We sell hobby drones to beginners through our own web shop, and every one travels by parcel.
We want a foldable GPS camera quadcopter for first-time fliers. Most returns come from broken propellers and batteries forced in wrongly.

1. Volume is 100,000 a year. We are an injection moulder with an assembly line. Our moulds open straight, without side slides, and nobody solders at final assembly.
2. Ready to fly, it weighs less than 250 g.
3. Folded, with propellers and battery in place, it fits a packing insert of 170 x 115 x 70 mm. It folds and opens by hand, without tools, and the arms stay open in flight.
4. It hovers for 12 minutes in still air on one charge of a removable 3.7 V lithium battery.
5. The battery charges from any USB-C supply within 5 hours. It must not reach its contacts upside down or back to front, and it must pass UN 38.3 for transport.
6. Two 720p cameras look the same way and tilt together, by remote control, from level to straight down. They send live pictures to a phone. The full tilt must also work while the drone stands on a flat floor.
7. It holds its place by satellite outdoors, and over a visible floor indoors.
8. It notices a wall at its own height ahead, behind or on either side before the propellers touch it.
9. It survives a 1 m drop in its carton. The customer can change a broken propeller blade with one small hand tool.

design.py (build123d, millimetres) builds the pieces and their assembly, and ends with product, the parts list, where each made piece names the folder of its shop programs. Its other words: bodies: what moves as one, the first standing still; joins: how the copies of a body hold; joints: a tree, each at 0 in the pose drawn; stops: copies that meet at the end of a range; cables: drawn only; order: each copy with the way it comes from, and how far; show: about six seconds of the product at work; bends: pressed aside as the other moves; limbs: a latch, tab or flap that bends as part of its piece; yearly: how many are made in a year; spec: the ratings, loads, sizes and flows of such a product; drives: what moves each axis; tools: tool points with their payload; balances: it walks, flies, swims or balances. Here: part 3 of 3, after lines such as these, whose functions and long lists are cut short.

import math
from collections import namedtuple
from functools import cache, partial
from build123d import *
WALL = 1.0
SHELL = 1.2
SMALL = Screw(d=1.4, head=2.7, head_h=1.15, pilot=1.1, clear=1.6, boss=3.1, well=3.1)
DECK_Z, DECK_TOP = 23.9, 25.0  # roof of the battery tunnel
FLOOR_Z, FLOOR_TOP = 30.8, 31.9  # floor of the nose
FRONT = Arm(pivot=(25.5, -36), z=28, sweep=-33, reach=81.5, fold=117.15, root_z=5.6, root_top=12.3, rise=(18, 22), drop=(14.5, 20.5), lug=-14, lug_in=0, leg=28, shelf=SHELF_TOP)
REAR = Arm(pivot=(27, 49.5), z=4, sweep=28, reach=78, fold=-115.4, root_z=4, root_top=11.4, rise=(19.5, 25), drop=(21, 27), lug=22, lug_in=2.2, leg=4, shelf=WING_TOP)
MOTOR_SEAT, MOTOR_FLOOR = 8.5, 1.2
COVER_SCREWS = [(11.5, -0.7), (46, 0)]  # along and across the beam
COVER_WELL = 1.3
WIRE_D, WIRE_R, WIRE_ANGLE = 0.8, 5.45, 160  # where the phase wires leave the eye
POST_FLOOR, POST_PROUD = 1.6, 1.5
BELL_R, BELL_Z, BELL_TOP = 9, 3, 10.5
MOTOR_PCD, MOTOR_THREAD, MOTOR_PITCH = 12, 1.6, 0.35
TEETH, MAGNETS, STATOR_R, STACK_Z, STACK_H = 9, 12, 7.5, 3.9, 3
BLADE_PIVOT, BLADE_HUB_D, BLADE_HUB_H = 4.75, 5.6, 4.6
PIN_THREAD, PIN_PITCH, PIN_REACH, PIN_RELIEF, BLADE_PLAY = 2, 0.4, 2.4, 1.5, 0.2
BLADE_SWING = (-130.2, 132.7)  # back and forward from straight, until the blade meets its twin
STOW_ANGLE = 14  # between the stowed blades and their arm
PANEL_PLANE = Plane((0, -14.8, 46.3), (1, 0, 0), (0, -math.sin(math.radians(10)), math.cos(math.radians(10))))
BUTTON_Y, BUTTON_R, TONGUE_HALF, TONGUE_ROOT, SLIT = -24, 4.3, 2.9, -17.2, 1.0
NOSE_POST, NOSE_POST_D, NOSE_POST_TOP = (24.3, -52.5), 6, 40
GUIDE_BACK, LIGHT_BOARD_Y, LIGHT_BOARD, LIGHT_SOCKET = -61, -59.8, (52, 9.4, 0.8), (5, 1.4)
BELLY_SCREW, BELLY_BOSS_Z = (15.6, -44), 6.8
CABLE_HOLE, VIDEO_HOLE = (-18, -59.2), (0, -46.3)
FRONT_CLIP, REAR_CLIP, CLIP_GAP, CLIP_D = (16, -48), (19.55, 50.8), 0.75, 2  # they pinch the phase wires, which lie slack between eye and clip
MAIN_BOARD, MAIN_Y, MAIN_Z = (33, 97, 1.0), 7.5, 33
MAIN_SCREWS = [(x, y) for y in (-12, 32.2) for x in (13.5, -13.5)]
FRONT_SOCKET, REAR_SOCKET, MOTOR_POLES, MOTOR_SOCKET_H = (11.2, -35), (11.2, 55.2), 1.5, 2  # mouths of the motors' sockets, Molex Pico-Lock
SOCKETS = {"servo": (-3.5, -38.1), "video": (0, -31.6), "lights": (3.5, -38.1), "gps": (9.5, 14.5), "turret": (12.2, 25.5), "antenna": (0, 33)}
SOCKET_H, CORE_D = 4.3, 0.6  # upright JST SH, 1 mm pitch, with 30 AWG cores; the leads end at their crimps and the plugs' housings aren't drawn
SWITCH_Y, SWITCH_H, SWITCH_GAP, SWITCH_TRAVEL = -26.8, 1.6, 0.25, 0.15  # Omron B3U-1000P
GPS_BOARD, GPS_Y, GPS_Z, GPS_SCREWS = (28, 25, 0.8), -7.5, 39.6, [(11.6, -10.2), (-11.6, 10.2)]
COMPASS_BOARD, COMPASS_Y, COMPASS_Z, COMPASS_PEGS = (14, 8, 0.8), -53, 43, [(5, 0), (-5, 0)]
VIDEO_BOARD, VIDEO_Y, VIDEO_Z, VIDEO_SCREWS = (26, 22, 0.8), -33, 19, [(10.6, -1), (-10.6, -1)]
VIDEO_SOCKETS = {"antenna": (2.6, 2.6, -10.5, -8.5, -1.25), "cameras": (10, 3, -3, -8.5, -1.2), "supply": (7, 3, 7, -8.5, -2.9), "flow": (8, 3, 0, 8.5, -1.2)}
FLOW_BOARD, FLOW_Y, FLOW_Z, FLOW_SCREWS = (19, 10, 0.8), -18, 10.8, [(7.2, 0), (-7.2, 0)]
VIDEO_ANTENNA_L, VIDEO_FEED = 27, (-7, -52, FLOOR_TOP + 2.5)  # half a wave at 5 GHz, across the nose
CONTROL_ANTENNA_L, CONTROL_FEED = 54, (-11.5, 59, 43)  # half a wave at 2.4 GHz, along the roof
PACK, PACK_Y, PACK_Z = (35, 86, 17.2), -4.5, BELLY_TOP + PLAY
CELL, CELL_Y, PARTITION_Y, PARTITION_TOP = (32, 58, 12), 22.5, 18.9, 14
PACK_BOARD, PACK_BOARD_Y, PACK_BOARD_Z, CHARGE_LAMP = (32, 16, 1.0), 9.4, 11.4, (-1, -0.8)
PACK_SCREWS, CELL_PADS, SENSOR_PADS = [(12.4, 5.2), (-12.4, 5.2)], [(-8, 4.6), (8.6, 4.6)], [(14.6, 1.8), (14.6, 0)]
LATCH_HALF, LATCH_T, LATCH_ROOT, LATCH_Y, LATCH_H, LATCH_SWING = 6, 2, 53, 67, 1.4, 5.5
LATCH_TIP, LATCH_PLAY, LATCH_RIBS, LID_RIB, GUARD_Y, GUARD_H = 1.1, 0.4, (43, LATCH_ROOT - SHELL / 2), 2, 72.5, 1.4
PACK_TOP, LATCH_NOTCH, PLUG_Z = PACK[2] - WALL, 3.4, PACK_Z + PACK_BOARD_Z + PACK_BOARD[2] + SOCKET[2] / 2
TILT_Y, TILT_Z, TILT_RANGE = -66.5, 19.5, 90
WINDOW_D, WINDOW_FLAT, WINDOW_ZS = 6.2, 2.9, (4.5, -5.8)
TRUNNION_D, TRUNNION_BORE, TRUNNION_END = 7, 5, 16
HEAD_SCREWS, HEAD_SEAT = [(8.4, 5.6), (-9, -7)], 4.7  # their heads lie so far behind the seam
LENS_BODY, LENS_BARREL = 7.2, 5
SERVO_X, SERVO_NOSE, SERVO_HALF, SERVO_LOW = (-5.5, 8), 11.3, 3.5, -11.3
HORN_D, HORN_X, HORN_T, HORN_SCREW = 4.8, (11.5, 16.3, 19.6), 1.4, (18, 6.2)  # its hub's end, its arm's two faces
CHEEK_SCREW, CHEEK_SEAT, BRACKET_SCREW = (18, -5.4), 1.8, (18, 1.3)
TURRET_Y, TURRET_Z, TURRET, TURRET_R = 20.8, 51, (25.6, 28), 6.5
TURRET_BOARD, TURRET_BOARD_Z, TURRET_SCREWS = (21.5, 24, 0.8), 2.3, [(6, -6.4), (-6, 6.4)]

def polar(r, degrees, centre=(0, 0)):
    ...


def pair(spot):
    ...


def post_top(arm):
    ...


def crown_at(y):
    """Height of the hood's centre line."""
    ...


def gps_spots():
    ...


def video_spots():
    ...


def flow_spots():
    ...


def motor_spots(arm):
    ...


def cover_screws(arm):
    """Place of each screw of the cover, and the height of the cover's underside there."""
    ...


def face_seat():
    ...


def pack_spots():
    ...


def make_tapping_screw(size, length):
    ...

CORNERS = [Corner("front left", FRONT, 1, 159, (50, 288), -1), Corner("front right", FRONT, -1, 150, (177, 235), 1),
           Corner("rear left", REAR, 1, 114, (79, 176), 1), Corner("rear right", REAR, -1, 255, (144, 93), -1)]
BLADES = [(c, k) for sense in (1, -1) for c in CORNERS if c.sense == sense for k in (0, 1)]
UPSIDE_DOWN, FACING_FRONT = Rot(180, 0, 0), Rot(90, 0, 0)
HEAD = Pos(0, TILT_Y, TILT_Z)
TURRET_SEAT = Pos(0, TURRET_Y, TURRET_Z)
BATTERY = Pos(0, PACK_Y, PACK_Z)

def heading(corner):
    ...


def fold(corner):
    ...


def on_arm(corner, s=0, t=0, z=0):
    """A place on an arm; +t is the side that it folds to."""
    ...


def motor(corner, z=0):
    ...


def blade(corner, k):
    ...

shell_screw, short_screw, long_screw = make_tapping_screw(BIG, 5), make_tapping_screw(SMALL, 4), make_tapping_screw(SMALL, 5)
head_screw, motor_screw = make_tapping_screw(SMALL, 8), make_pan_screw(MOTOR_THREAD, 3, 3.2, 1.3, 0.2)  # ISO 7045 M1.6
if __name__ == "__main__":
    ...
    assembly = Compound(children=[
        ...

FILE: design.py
        *[Pos(*spot, z - POST_FLOOR) * UPSIDE_DOWN * shell_screw for spots, z in ((FRONT.pivot, post_top(FRONT)), (REAR.pivot, post_top(REAR)), (NOSE_POST, NOSE_POST_TOP)) for spot in pair(spots)],  # Shell screw
        *[Pos(*spot, BELLY_BOSS_Z) * UPSIDE_DOWN * shell_screw for spot in pair(BELLY_SCREW)],  # Belly screw
        *[Pos(x, TILT_Y + y, FLOOR_TOP) * shell_screw for x, y in pair(BRACKET_SCREW)],  # Bracket screw
        *[on_arm(c, *spot, MOTOR_SEAT - MOTOR_FLOOR) * UPSIDE_DOWN * motor_screw for c in CORNERS for spot in motor_spots(c.arm)],  # Motor screw
        *[on_arm(c, *spot, z + COVER_WELL) * UPSIDE_DOWN * short_screw for c in CORNERS for spot, z in cover_screws(c.arm)],  # Cover screw
        *[Pos(*spot, MAIN_Z + MAIN_BOARD[2]) * short_screw for spot in MAIN_SCREWS],  # Board screw
        *[Pos(*spot, GPS_Z) * UPSIDE_DOWN * short_screw for spot in gps_spots()],  # GPS screw
        *[Pos(*spot, VIDEO_Z) * UPSIDE_DOWN * short_screw for spot in video_spots()],  # Video screw
        *[Pos(*spot, FLOW_Z + FLOW_BOARD[2]) * short_screw for spot in flow_spots()],  # Flow screw
        *[BATTERY * Pos(*spot, PACK_BOARD_Z + PACK_BOARD[2]) * short_screw for spot in pack_spots()],  # Battery screw
        *[TURRET_SEAT * Pos(*spot, TURRET_BOARD_Z - WALL) * UPSIDE_DOWN * long_screw for spot in TURRET_SCREWS],  # Turret screw
        *[HEAD * Pos(*spot, CHEEK_SEAT) * long_screw for spot in pair(CHEEK_SCREW)],  # Cheek screw
        *[HEAD * Pos(x, HEAD_SEAT, z) * Rot(-90, 0, 0) * head_screw for x, z in HEAD_SCREWS],  # Head screw
        HEAD * Pos(HORN_X[2], 0, 0) * Rot(0, 90, 0) * make_tapping_screw(SMALL, 10),  # Spline screw-1
        HEAD * Pos(*HORN_SCREW, -HORN_T / 2) * UPSIDE_DOWN * long_screw,  # Horn screw-1
    ])


# ================================================================ the product

def copies(name, *numbers):
    return [f"{name}-{n}" for n in numbers]


def share(name, corner, each=1):
    """The copies of a piece that belong to one corner."""
    first = CORNERS.index(corner) * each + 1
    return copies(name, *range(first, first + each))


def blade_name(corner, k):
    return f"Blade {'CCW' if corner.sense > 0 else 'CW'}-{BLADES.index((corner, k)) % 4 + 1}"


def arm_name(corner, piece="arm"):
    return f"{corner.name.capitalize()} {piece}-1"


def made(name, material, finish, **more):
    return {name: {"folder": name.lower().replace(" ", "_"), "material": material, "finish": finish, **more}}


def bought(name, what, material, finish, grams, **more):
    return {name: {"bought": what, "material": material, "finish": finish, "grams": grams, **more}}


def tapped(spots, d, pitch, z0, z1):
    return [{"male": False, "d": d, "pitch": pitch, "from": [*spot, z0], "to": [*spot, z1]} for spot in spots]


def straightened(corner, k):
    """The turn of a blade on its pivot that points it straight out."""
    return (corner.bell + 180 * k - corner.blades[k] + 180) % 360 - 180


def stowed(corner):
    """Rotor and blades laid back along the arm, a little to the side that faces out when it is folded."""
    hand = math.copysign(1, fold(corner))
    way = heading(corner) + 180 + hand * STOW_ANGLE
    turn = (way + 90 - corner.bell + 180) % 360 - 180
    return {f"{corner.name} rotor": turn, **{f"{corner.name} blade {k + 1}": straightened(corner, k) + (-90, 90)[k] for k in (0, 1)}}


BLACK, GREEN = "#151516 plastic", "#19e07a plastic"
MOTOR = "1503 brushless outrunner motor 3.7 V 4000 KV 4 A"
SERVO = "2 g servo 3.7 V 0.2 A with potentiometer"
UP, DOWN, AHEAD, ASTERN, LEFT, RIGHT = [0, 0, 1], [0, 0, -1], [0, -1, 0], [0, 1, 0], [1, 0, 0], [-1, 0, 0]

PIECES = {
    **made("Top shell", "ABS", "#67686c paint"), **made("Chassis", "ABS", BLACK), **made("Belly cover", "ABS", BLACK), **made("Fascia", "ABS", BLACK),
    **made("White panel", "PC", "#f2f2f4 plastic"), **made("Light stripe", "PC", GREEN), **made("Grille guide", "PC", GREEN), **made("Lamp lens", "PC", "#f4f6ff plastic"),
    **{name: piece for c in CORNERS for kind in ("arm", "cover") for name, piece in made(f"{c.name.capitalize()} {kind}", "ABS", BLACK).items()},
    **made("Detent shim", "acetal (POM)", "white plastic", flexible=True),
    **made("Blade CCW", "PA6", "#262627 plastic"), **made("Blade CW", "PA6", "#262627 plastic"),
    **made("Blade screw", "bolt steel 23MnB4", "nickel", threads=[{"male": True, "d": PIN_THREAD, "pitch": PIN_PITCH, "from": [0, 0, 0], "to": [0, 0, -PIN_REACH]}]),
    **made("Camera bracket", "ABS", BLACK), **made("Left cheek cap", "ABS", BLACK), **made("Right cheek cap", "ABS", BLACK),
    **made("Camera front", "ABS", BLACK), **made("Camera back", "ABS", BLACK), **made("Camera face", "PC", "#0b0b0c plastic"), **made("Camera window", "PC", "clear"),
    **made("Servo horn", "acetal (POM)", BLACK), **made("Turret base", "ABS", BLACK), **made("Turret cap", "ABS", BLACK), **made("Turret dome", "PC", "clear"),
    **made("Battery case", "ABS", BLACK), **made("Battery lid", "ABS", BLACK), **made("Barometer foam", "foam", "black foam"), **made("Foam collar", "foam", "black foam"),
    **made("Main board", "FR4", "blue"), **made("Light board", "FR4", "white"), **made("Turret board", "FR4", "black"), **made("Battery board", "FR4", "green"),
    **bought("Motor base", MOTOR, "aluminium", "aluminium", 0.6, threads=tapped([polar(MOTOR_PCD / 2, a) for a in (0, 120, 240)], MOTOR_THREAD, MOTOR_PITCH, 0, 2)),
    **bought("Motor stator", MOTOR, "copper", "copper", 3.6), **bought("Motor bearing", MOTOR, "steel", "steel", 0.15),
    **bought("Motor bell", MOTOR, "steel", "chrome", 4.1, threads=tapped(pair((BLADE_PIVOT, 0)), PIN_THREAD, PIN_PITCH, BELL_TOP, BELL_TOP - PIN_REACH)),
    **bought("Tilt servo", SERVO, "ABS", "#20304a plastic", 1.9), **bought("Servo output", SERVO, "acetal", BLACK, 0.1),
    **bought("Lens module", "720p camera module 3.3 V 0.1 A with micro-coaxial lead", "ABS", "#3a3d42 plastic", 0.4),

    **bought("GPS module", "GPS module 3 V 0.04 A with 18 mm patch", "FR4", "#b9a88c plastic", 6),
    **bought("Compass module", "three-axis compass module 3 V 0.001 A", "FR4", "#10301c plastic", 0.3),
    **bought("Video board", "5 GHz Wi-Fi video module 3.7 V 0.35 A", "FR4", "#10301c plastic", 3),
    **bought("Flow camera", "optical-flow camera module 3.3 V 0.02 A", "FR4", "#10301c plastic", 0.7),
    **bought("Antenna", "5 GHz sleeve dipole antenna with coaxial lead", "brass", "black rubber", 0.3),
    **bought("Control antenna", "2.4 GHz sleeve dipole antenna with coaxial lead", "brass", "black rubber", 0.6),
    **bought("Cell", "lithium polymer cell 3.7 V 2000 mAh 15C with 10k NTC thermistor", "aluminium", "aluminium", 40),
    **bought("Battery plug", "2-pole blade battery plug 20 A for a circuit board", "PBT", BLACK, 1.2), **bought("Battery socket", "2-pole blade battery socket 20 A", "PBT", BLACK, 0.6),
    **{f"{name} screw": {"bought": "TAPPING 1.7x5"} for name in ("Shell", "Belly", "Bracket")},
    **{f"{name} screw": {"bought": "TAPPING 1.4x4"} for name in ("Cover", "Board", "GPS", "Video", "Flow", "Battery")},
    **{f"{name} screw": {"bought": "TAPPING 1.4x5"} for name in ("Turret", "Cheek", "Horn")},
    "Head screw": {"bought": "TAPPING 1.4x8"}, "Spline screw": {"bought": "TAPPING 1.4x10"}, "Motor screw": {"bought": "ISO7045 M1.6x3"},
}

BODIES = {
    "airframe": ["Chassis-1"],
    "camera": ["Camera front-1", "Camera back-1", "Camera face-1", "Tilt servo-1", *copies("Camera window", 1, 2), *copies("Lens module", 1, 2), *copies("Head screw", 1, 2)],
    "battery": ["Battery case-1", "Battery lid-1", "Cell-1", "Battery board-1", "Battery socket-1", *copies("Battery screw", 1, 2)],
}
JOINTS = [
    {"name": "camera tilt", "type": "hinge", "on": "airframe", "moves": "camera", "at": [0, TILT_Y, TILT_Z], "axis": [1, 0, 0], "range": [0, TILT_RANGE]},
    {"name": "battery slide", "type": "slide", "on": "airframe", "moves": "battery", "at": [0, PACK_Y, PACK_Z], "axis": ASTERN, "range": [0, 75], "comes_out": True,
     "after": {"battery latch": LATCH_SWING}, "holds_by": ["battery latch", "Chassis-1"]},
]
STOPS = [{"joint": "battery slide", "at": 0, "between": ["Battery socket-1", "Battery plug-1"]}]
DRIVES = [{"joint": "camera tilt", "by": ["Servo output-1", "Tilt servo-1"], "rated": 0.008, "peak": 0.02, "speed": 60, "brake": False}]  # the rate that the controller allows
for corner in CORNERS:
    name, arm = corner.name, arm_name(corner)
    BODIES[f"{name} arm"] = [arm, arm_name(corner, "cover"), *share("Motor base", corner), *share("Motor stator", corner), *share("Motor bearing", corner, 2),
                             *share("Motor screw", corner, 3), *share("Cover screw", corner, 3)]
    BODIES[f"{name} bell"] = [*share("Motor bell", corner), *share("Blade screw", corner, 2)]
    first = stowed(corner)
    if corner.arm is FRONT:  # the rear arm folds first
        behind = CORNERS[CORNERS.index(corner) + 2]
        first |= {**stowed(behind), f"{behind.name} fold": fold(behind)}
    JOINTS += [{"name": f"{name} fold", "type": "hinge", "on": "airframe", "moves": f"{name} arm", "at": list(on_arm(corner, z=8).position), "axis": UP,
                "range": sorted([0, fold(corner)]), "after": first, "lifted": True, "holds_by": [*share("Detent shim", corner), arm_name(corner, "cover")]},
               {"name": f"{name} rotor", "type": "hinge", "on": f"{name} arm", "moves": f"{name} bell", "at": list(motor(corner, STACK_Z).position), "axis": UP}]
    STOPS += [{"joint": f"{name} fold", "at": 0, "between": [arm, "Chassis-1" if corner.arm is FRONT else "Belly cover-1"]},
              {"joint": f"{name} fold", "at": fold(corner), "between": [arm_name(corner, "cover"), "Top shell-1" if corner.arm is FRONT else "Belly cover-1"]}]
    DRIVES.append({"joint": f"{name} rotor", "by": [*share("Motor stator", corner), *share("Motor bell", corner)], "rated": 0.006, "peak": 0.009, "speed": 60000, "brake": False})
    for k in (0, 1):
        BODIES[f"{name} blade {k + 1}"] = [blade_name(corner, k)]
        ends = sorted(straightened(corner, k) + corner.sense * swing for swing in BLADE_SWING)
        JOINTS.append({"name": f"{name} blade {k + 1}", "type": "hinge", "on": f"{name} bell", "moves": f"{name} blade {k + 1}", "at": list(blade(corner, k).position),
                       "axis": UP, "range": ends, "after": {f"{name} blade {2 - k}": straightened(corner, 1 - k)}, "holds_by": "load"})
        STOPS += [{"joint": f"{name} blade {k + 1}", "at": end, "between": [blade_name(corner, k), blade_name(corner, 1 - k)]} for end in ends]

JOINS = [
    ["White panel-1", "Top shell-1", "glue"], ["Light stripe-1", "Top shell-1", "glue"], ["Grille guide-1", "Fascia-1", "glue"],
    *[[lens, "Fascia-1", "glue"] for lens in copies("Lamp lens", 1, 2)], ["Antenna-1", "Chassis-1", "glue"],
    ["Control antenna-1", "Top shell-1", "glue"], ["Compass module-1", "Top shell-1", "glue"], ["Servo horn-1", "Servo output-1", "press"],
    ["Light board-1", "Chassis-1", "glue"], ["Camera face-1", "Camera front-1", "glue"],
    *[[pane, "Camera face-1", "glue"] for pane in copies("Camera window", 1, 2)], *[[module, "Camera front-1", "glue"] for module in copies("Lens module", 1, 2)],
    ["Turret dome-1", "Turret cap-1", "glue"], ["Turret base-1", "Top shell-1", "snap"],
    ["Tilt servo-1", "Camera front-1", "glue"], ["Battery socket-1", "Battery board-1", "solder"], ["Battery plug-1", "Main board-1", "solder"],
    ["Battery lid-1", "Battery case-1", "weld"],  # ultrasonic
    ["Cell-1", "Battery case-1", "glue"], ["Foam collar-1", "Main board-1", "glue"], ["Barometer foam-1", "Foam collar-1", "glue"],  # double-sided tape
    # thread-locker that lets go under a key
    *[[screw, *share(part, c), "glue"] for c in CORNERS for name, count, part in (("Blade screw", 2, "Motor bell"), ("Motor screw", 3, "Motor base")) for screw in share(name, c, count)],
]


def put(names, way=None, travel=30):
    return {"put": names.split(", ") if isinstance(names, str) else names, **({"from": way, "travel": travel} if way else {})}


def group(name, *steps):
    return {"group": name, "steps": list(steps)}


def arm_steps(corner):
    unit = [*share("Motor base", corner), *share("Motor stator", corner), *share("Motor bearing", corner, 2), *share("Motor bell", corner)]
    return group(f"{corner.name} arm", put(arm_name(corner)), put(unit, UP, 15), put(share("Motor screw", corner, 3), DOWN, 15),
                 put(arm_name(corner, "cover"), DOWN, 15), put(share("Cover screw", corner, 3), DOWN, 15))


# Leads are plugged as their units go in; the order names only the pieces
# Those of camera, video antenna and supply go into the video board's underside while the belly is open; the motors' go into the main board from above.
# The motors come with loose crimp contacts, which are threaded through the windows of cup and eye and only then pushed into their plugs' housings.
ORDER = [
    *[arm_steps(corner) for corner in CORNERS],
    group("head", put("Camera front-1"), put("Camera face-1", AHEAD), put(copies("Camera window", 1, 2), AHEAD), put(copies("Lens module", 1, 2), ASTERN),
          put("Tilt servo-1, Servo output-1", ASTERN), put("Camera back-1", ASTERN), put(copies("Head screw", 1, 2), ASTERN),
          put("Servo horn-1", LEFT, 15), put("Spline screw-1", LEFT, 15)),
    group("camera", put("Camera bracket-1"), put("@head", DOWN), put("Horn screw-1", DOWN), put("Left cheek cap-1, Right cheek cap-1", DOWN), put(copies("Cheek screw", 1, 2), UP)),
    group("fascia", put("Fascia-1"), put(copies("Lamp lens", 1, 2), ASTERN), put("Grille guide-1", ASTERN)),
    group("roof", put("Top shell-1"), put("White panel-1", list(PANEL_PLANE.z_dir)), put("Light stripe-1", UP),
          put("GPS module-1, Compass module-1, Control antenna-1", DOWN), put(copies("GPS screw", 1, 2), DOWN)),
    group("turret", put("Turret cap-1"), put("Turret dome-1", DOWN), put("Turret board-1", DOWN), put("Turret base-1", DOWN), put(copies("Turret screw", 1, 2), DOWN)),
    group("main board", put("Main board-1"), put("Battery plug-1", DOWN), put("Foam collar-1", UP), put("Barometer foam-1", UP)),
    group("battery board", put("Battery board-1"), put("Battery socket-1", UP)),
    group("battery", put("Battery case-1"), put("Cell-1", UP), put("@battery board", UP), put(copies("Battery screw", 1, 2), UP), put("Battery lid-1", UP)),
    group("chassis", put("Chassis-1"), put("Antenna-1", UP), put("Video board-1", DOWN), put(copies("Video screw", 1, 2), DOWN),
          put("@camera", DOWN), put(copies("Bracket screw", 1, 2), UP)),
    put("Belly cover-1"), put("Flow camera-1", UP), put(copies("Flow screw", 1, 2), UP),
    put(copies("Detent shim", 3, 4), UP), put("@rear left arm", UP), put("@rear right arm", UP),
    put("@chassis", UP, 50), put(copies("Belly screw", 1, 2), DOWN),
    put(copies("Detent shim", 1, 2), UP), put("@front left arm", UP), put("@front right arm", UP),
    put("Light board-1", UP), put("@main board", UP), put(copies("Board screw", 1, 2, 3, 4), UP),
    put("@fascia", UP), put("@roof", UP, 50), put(copies("Shell screw", 1, 2, 3, 4, 5, 6), DOWN, 45), put("@turret", UP),
    *[put(blade_name(corner, k), UP) for corner in CORNERS for k in sorted((0, 1), key=lambda k: -abs(straightened(corner, k)))],
    put(copies("Blade screw", *range(1, 9)), UP), put("@battery", ASTERN, 80),
]


def cable(d, colour, *points):
    """A cable through (body, point) or (body, point, direction); it runs smoothly where no direction is given."""
    spots = [Vector(p[1]) for p in points]
    ways = [(b - a).normalized() for a, b in zip(spots, spots[1:])]
    smooth = [(a + b).normalized() for a, b in zip(ways[:1] + ways, ways + ways[-1:])]
    return {"d": d, "finish": f"{colour} plastic", "through": [[p[0], [round(v, 2) for v in spot], [round(v, 3) for v in (p[2] if len(p) > 2 else way)]] for p, spot, way in zip(points, spots, smooth)]}


def fixed(*points, on="airframe"):
    return [(on, p[:3], *p[3:]) for p in points]


def phase_wire(corner, j, colour):
    """From the windings down through the cup, along the arm, round the hub and out of the eye; it flexes between the eye and its clip, and lies still from there to its socket."""
    arm, body, z = corner.arm, f"{corner.name} arm", MAIN_Z + MAIN_BOARD[2] + MOTOR_SOCKET_H / 2
    level, (root, middle) = arm.root_top - 3 + 0.8 * j, [(s, t + SMALL.boss / 2 + 0.8) for s, t in COVER_SCREWS]
    way = [(arm.reach - 6.4, j, MOTOR_SEAT + STACK_Z - 0.9), (arm.reach - 7.3, j, MOTOR_SEAT - 1), (arm.reach - 11, j, 5.3), (arm.reach - 19, 1.4 + 0.7 * j, 5.8 + 0.6 * j),
           (*middle, 7 + 0.9 * j), (29, root[1], level), (*root, level), (6.8, 2.2, level), (*polar(WIRE_R, 52), level),
           (*polar(WIRE_R, 107 - 8 * j), level), (*polar(WIRE_R, WIRE_ANGLE - 11 - 13 * j), arm.root_top - 1.9 + 0.2 * j)]
    out = on_arm(corner, *polar(WIRE_R, WIRE_ANGLE - 10 * j), arm.root_top + 0.3).position
    inward = [-corner.side, 0, 0]
    if arm is FRONT:
        (x, y), (pole, mouth), rank = FRONT_CLIP, FRONT_SOCKET, FLOOR_TOP + 1.3 + WIRE_D * j
        pole -= MOTOR_POLES * j
        loop = [(18.2 - 0.9 * j, arm.pivot[1] + 1.2 + 0.9 * j, 45.2), (18.4 - 0.9 * j, -40.5, 42.5), (21.1 - 0.7 * j, -44.8 - 0.9 * j, rank + 2.2 - 0.2 * j), (x + 1.4, y, rank, inward), (x - 1, y, rank, inward),
                (pole, y + x - 1 - pole, z - 0.7 + 0.7 * j, ASTERN), (pole, mouth - 5.5, z, ASTERN), (pole, mouth, z, ASTERN)]
    else:
        (x, y), (pole, mouth) = REAR_CLIP, REAR_SOCKET
        y, pole = y - WIRE_D * j, pole - MOTOR_POLES * j
        loop = [(26.4 + 0.9 * j, 41.4 - 0.4 * j, 19.6 + 0.2 * j, AHEAD), (23.1 + 0.4 * j, 38.2 - 0.6 * j, 20 + 0.8 * j, inward), (19.8, 41.6, 20.2 + 0.9 * j, ASTERN),
                (x + 0.2, y - 3.3, 20.3 + 0.9 * j, ASTERN), (x, y, DECK_Z, UP), (x, y, DECK_TOP + 0.5, UP), (16.7 - 0.5 * j, y + 3, 29.4),
                (pole + 1, mouth + 3.9, 28.2), (pole, mouth + 6.8, z - 2.9, UP), (pole, mouth + 4, z, AHEAD), (pole, mouth, z, AHEAD)]
    return cable(WIRE_D, colour, *[(body, on_arm(corner, *p).position) for p in way], (body, out, UP), *fixed(*[(p[0] * corner.side, *p[1:]) for p in loop]))


def from_camera(*points, across, along):
    """Out of the head through the idle trunnion, up the cheek and onto the nose's floor, at its place in the bundle."""
    head = [("camera", (x, TILT_Y + y, TILT_Z + z)) for x, y, z in (*points, (-12.5, along - 0.3, across))]
    x, y = CABLE_HOLE[0] + across, CABLE_HOLE[1] + 1.4 + 0.8 * along
    return head + fixed((-TRUNNION_END, TILT_Y + along + 0.7, TILT_Z + across + 0.2), (-18.7 + 0.6 * across, TILT_Y + 4.2 + along, TILT_Z + 2.2 + 0.7 * across), (x, y - 0.3, FLOOR_Z - 3.5),
                        (x, y, FLOOR_TOP, UP), (x + 1.5, y + 3, FLOOR_TOP + 4.6 - along))


def socket(name, across=0, up=SOCKET_H):
    x, y = SOCKETS[name]
    return x + across, y, MAIN_Z + MAIN_BOARD[2] + up


def front_socket(name, across, rise=3):
    """In an arch from ahead, down into an upright socket."""
    x, y, z = socket(name, across)
    return (x, y - rise, z + rise, ASTERN), (x, y, z, DOWN)


def under_video(name, across, way):
    """Down through the nose's floor, past the video board's front edge and back to a socket under it."""
    _, length, x, y, height = VIDEO_SOCKETS[name]
    mouth = (x + across, VIDEO_Y + y - length / 2, VIDEO_Z + height / 2)
    return (way, VIDEO_HOLE[1], FLOOR_TOP, DOWN), (way, VIDEO_HOLE[1], FLOOR_Z - 1, DOWN), (mouth[0], mouth[1] - 3.6, mouth[2] + 3.6, DOWN), (*mouth, ASTERN)


def backward(points):
    return [(*p[:3], [-v for v in p[3]]) for p in reversed(points)]


def cores(count, way=1):
    """Place of each core of a lead, in pitches from its middle, and its colour; they count from pin 1, toward +x (1) or -x (-1)."""
    return [(way * (k - (count - 1) / 2), colour) for k, colour in enumerate(("red", "black", "white", "yellow", "green", "blue")[:count])]


# Rails: the cell gives 3.7 V, 9.5 A in hover and 17 A at most, through the 20 A fuse and the protection on the battery board and the blade plug, to the main switch.
#   3.7 V behind that switch, each behind a 5 A fuse: four speed controllers on the main board (three 4 A half bridges each, back EMF for position; no brakes or encoders),
#   each by a keyed 3.5 A plug and three 26 AWG wires, which carry 3.3 A rms at full throttle.
#   3.7 V behind it, each by its own JST SH lead: tilt servo 0.2 A and light board 0.09 A behind a 0.75 A resettable fuse; the video board, 0.57 A with its three cameras, behind one of 1.25 A.
#   3.0 V, 0.25 A from the main board's regulator: processor, inertial sensor, barometer, radio, the controllers' processors; GPS with the compass behind it, and the turret, by JST SH leads.
#   Each JST SH lead runs pin for pin: red is the supply on pin 1, black the ground on pin 2. The leads of light board and turret make half a turn on their way.
#   The video board feeds both lens modules by micro-coaxial bundles and the flow camera by a ribbon.
#   The remote's stop switches all bridges off. The power button opens the main switch, and so does a processor that stops.
# The leads of GPS module, control antenna, turret and flow camera lie in loops, long enough to be plugged while roof, turret or belly cover is held aside.
CELL_FRONT, RIBBON = PACK_Y + CELL_Y, VIDEO_SOCKETS["flow"]
CABLES = [
    *[phase_wire(corner, j, colour) for corner in CORNERS for j, colour in ((-1, "red"), (0, "black"), (1, "yellow"))],
    *[cable(d, colour, *fixed((x + aside, CELL_FRONT, PACK_Z + 4.5, AHEAD), (x + aside, PACK_Y + PARTITION_Y - 1, PACK_Z + 4.5, AHEAD),
                              *[(x, PACK_Y + PACK_BOARD_Y + y, PACK_Z + z, UP) for z in (8.5, PACK_BOARD_Z)], on="battery"))
      for (x, y), d, colour, aside in zip(CELL_PADS + SENSOR_PADS, (1.2, 1.2, 0.4, 0.4), ("red", "black", "white", "white"), (0, 0, 0, 0.5))],
    *[cable(CORE_D, colour, *from_camera((SERVO_X[0], 0, 0.7 * k - 2), (-9, 0.3, 0.7 * k - 0.8), across=0.7 * k, along=0.7),
            *fixed((0.8 * k - 12, -51, 38.6), (0.9 * k - 6, -45, 41), *front_socket("servo", k))) for k, colour in cores(3, -1)],
    *[cable(1, "black", *from_camera((-LENS_BODY / 2, -4.4, z), (-6.4, -3.6, 0.5 * z), (-9.6, -1.5, 0.2 * z), across=k, along=-0.5),
            *fixed((k - 10, -53, 38 - k), (k - 4, -49.6, 36.6), *under_video("cameras", 3 * k, k - 2))) for z, k in zip(WINDOW_ZS, (0.6, -0.6))],
    *[cable(CORE_D, colour, *fixed(*backward(under_video("supply", k, 3 + 0.8 * k)), (0.8 * k + 1, -44.5, 40.5), (0.8 * k, -39, 43.4), *front_socket("video", k, 4))) for k, colour in cores(4, -1)],
    *[cable(CORE_D, colour, *fixed((LIGHT_SOCKET[0] + k, LIGHT_BOARD_Y + LIGHT_BOARD[2] + SOCKET_H, FLOOR_TOP + LIGHT_BOARD[1] / 2 + LIGHT_SOCKET[1], ASTERN),
                                   (8.2 + 0.3 * k, -50 - 0.2 * k, 39 + 0.8 * k), (6.8 - 0.6 * k, -45 - 0.3 * k, 40.6 + 0.5 * k), *front_socket("lights", -k))) for k, colour in cores(3)],
    *[cable(CORE_D, colour, *fixed(*[(10.5 + 0.6 * k, GPS_Y + y, GPS_Z - 0.8, ASTERN) for y in (9.5, 13)], (15.4, 14, 41 + 0.7 * k), (16, 33, 41.5 + 0.7 * k), (12, 39, 42 + 0.7 * k),
                                   (8.6, 33, 43.5 + 0.7 * k), (10.6 + 0.5 * k, 19, 44.5 + 0.4 * k), (*socket("gps", k), DOWN))) for k, colour in cores(6)],
    *[cable(CORE_D, colour, *fixed((k, COMPASS_Y + 3.8, COMPASS_Z - 0.8, ASTERN), (4 + 0.7 * k, -44, 44.2), (7.5 + 0.7 * k, -35, 44), (7 + 0.8 * k, -27, 40.6),
                                   (5.5 + k, GPS_Y - 12, GPS_Z - 0.8, ASTERN))) for k, colour in cores(4)],
    *[cable(CORE_D, colour, *fixed((k, TURRET_Y, TURRET_Z + TURRET_BOARD_Z - SOCKET_H, DOWN), (0.7 * k, TURRET_Y + 0.5, 42), (0.7 * k + 2, 27, 38.6), (0.7 * k + 3, 40, 38.6), (8, 46, 39 + 0.8 * k),
                                   (12.4 + 0.7 * k, 41, 38.4), (12.2 + 0.8 * k, 29.5, 41), (*socket("turret", k), DOWN))) for k, colour in cores(3)],
    cable(0.3, "#b8741a", *fixed((0, FLOW_Y - 4.5, FLOW_Z + 2, AHEAD), (0, -36, 9.5), (0, -39, 12), (0, -36, 14.5), (0, -23, 15.2), (0, -19, 16.4),
                                 (0, VIDEO_Y + RIBBON[3] + RIBBON[1] / 2, VIDEO_Z + RIBBON[4] / 2, AHEAD))),
    cable(0.8, "grey", *fixed((*VIDEO_FEED, RIGHT), (-10.2, -49.2, 35, ASTERN), (-8, -46.4, 35, LEFT), *under_video("antenna", 0, -5.4))),
    cable(0.8, "grey", *fixed((*CONTROL_FEED, ASTERN), (-8.2, 62.2, 41), (-5, 57, 39.5), (-5, 35, 40), (-9.2, 30.6, 39.4), (-13.2, 35.5, 38.6), (-8, 43, 37.6), (-1.5, 40, 36.4), (*socket("antenna", up=1.7), AHEAD))),
]

FLUNG_OUT = {f"{c.name} blade {k + 1}": straightened(c, k) for c in CORNERS for k in (0, 1)}
spun = lambda turns: {f"{c.name} rotor": 360 * turns * c.sense for c in CORNERS}
parked = {joint: angle + 360 * 7 * c.sense * joint.endswith("rotor") for c in CORNERS for joint, angle in stowed(c).items()}
SHOW = [
    {"light": True, "move": {**FLUNG_OUT, **spun(1)}, "seconds": 0.8},
    {"move": {**spun(4), "camera tilt": TILT_RANGE}, "seconds": 1.5, "steady": True},
    {"move": {**spun(6), "camera tilt": 0}, "seconds": 1.1, "steady": True},
    {"move": parked, "seconds": 0.9},
    {"move": {f"{c.name} fold": fold(c) for c in CORNERS if c.arm is REAR}, "seconds": 1},
    {"move": {f"{c.name} fold": fold(c) for c in CORNERS if c.arm is FRONT}, "seconds": 1},
]

product = {
    "name": "Folding GPS camera quadcopter",
    "yearly": 100000,
    "pieces": PIECES,
    "bodies": BODIES,
    "joins": JOINS,
    "joints": JOINTS,
    "stops": STOPS,
    "drives": DRIVES,
    "bends": [[*share("Detent shim", c), arm_name(c, "cover")] for c in CORNERS],
    "limbs": [{"name": "battery latch", "of": "Battery lid-1", "box": [[-LATCH_HALF - 0.5, LATCH_ROOT, PACK_TOP - LID_RIB], [LATCH_HALF + 0.5, PACK[1] + 1, PACK[2] + 2]],
               "at": [0, LATCH_ROOT, PACK[2] - LATCH_T / 2], "axis": [-1, 0, 0], "range": [0, LATCH_SWING]},
              {"name": "power button", "of": "Top shell-1", "box": [[-BUTTON_R - 0.4, BUTTON_Y - BUTTON_R - 0.4, MAIN_Z], [BUTTON_R + 0.4, TONGUE_ROOT, 49]],
               "at": [0, TONGUE_ROOT, crown_at(TONGUE_ROOT) - SHELL / 2], "axis": [1, 0, 0],
               "range": [0, round(math.degrees((SWITCH_GAP + SWITCH_TRAVEL) / (TONGUE_ROOT - SWITCH_Y)), 1)]}],  # its last part is the switch's own travel
    "tools": [{"on": "Camera face-1", "at": [0, TILT_Y - face_seat() - SHELL, TILT_Z], "payload_kg": 0}],
    "balances": True,
    "cables": CABLES,
    "order": ORDER,
    "show": SHOW,
    "spec": {"grams": 205, "volts": 3.7, "watts": 35, "run_hours": 0.2},
}
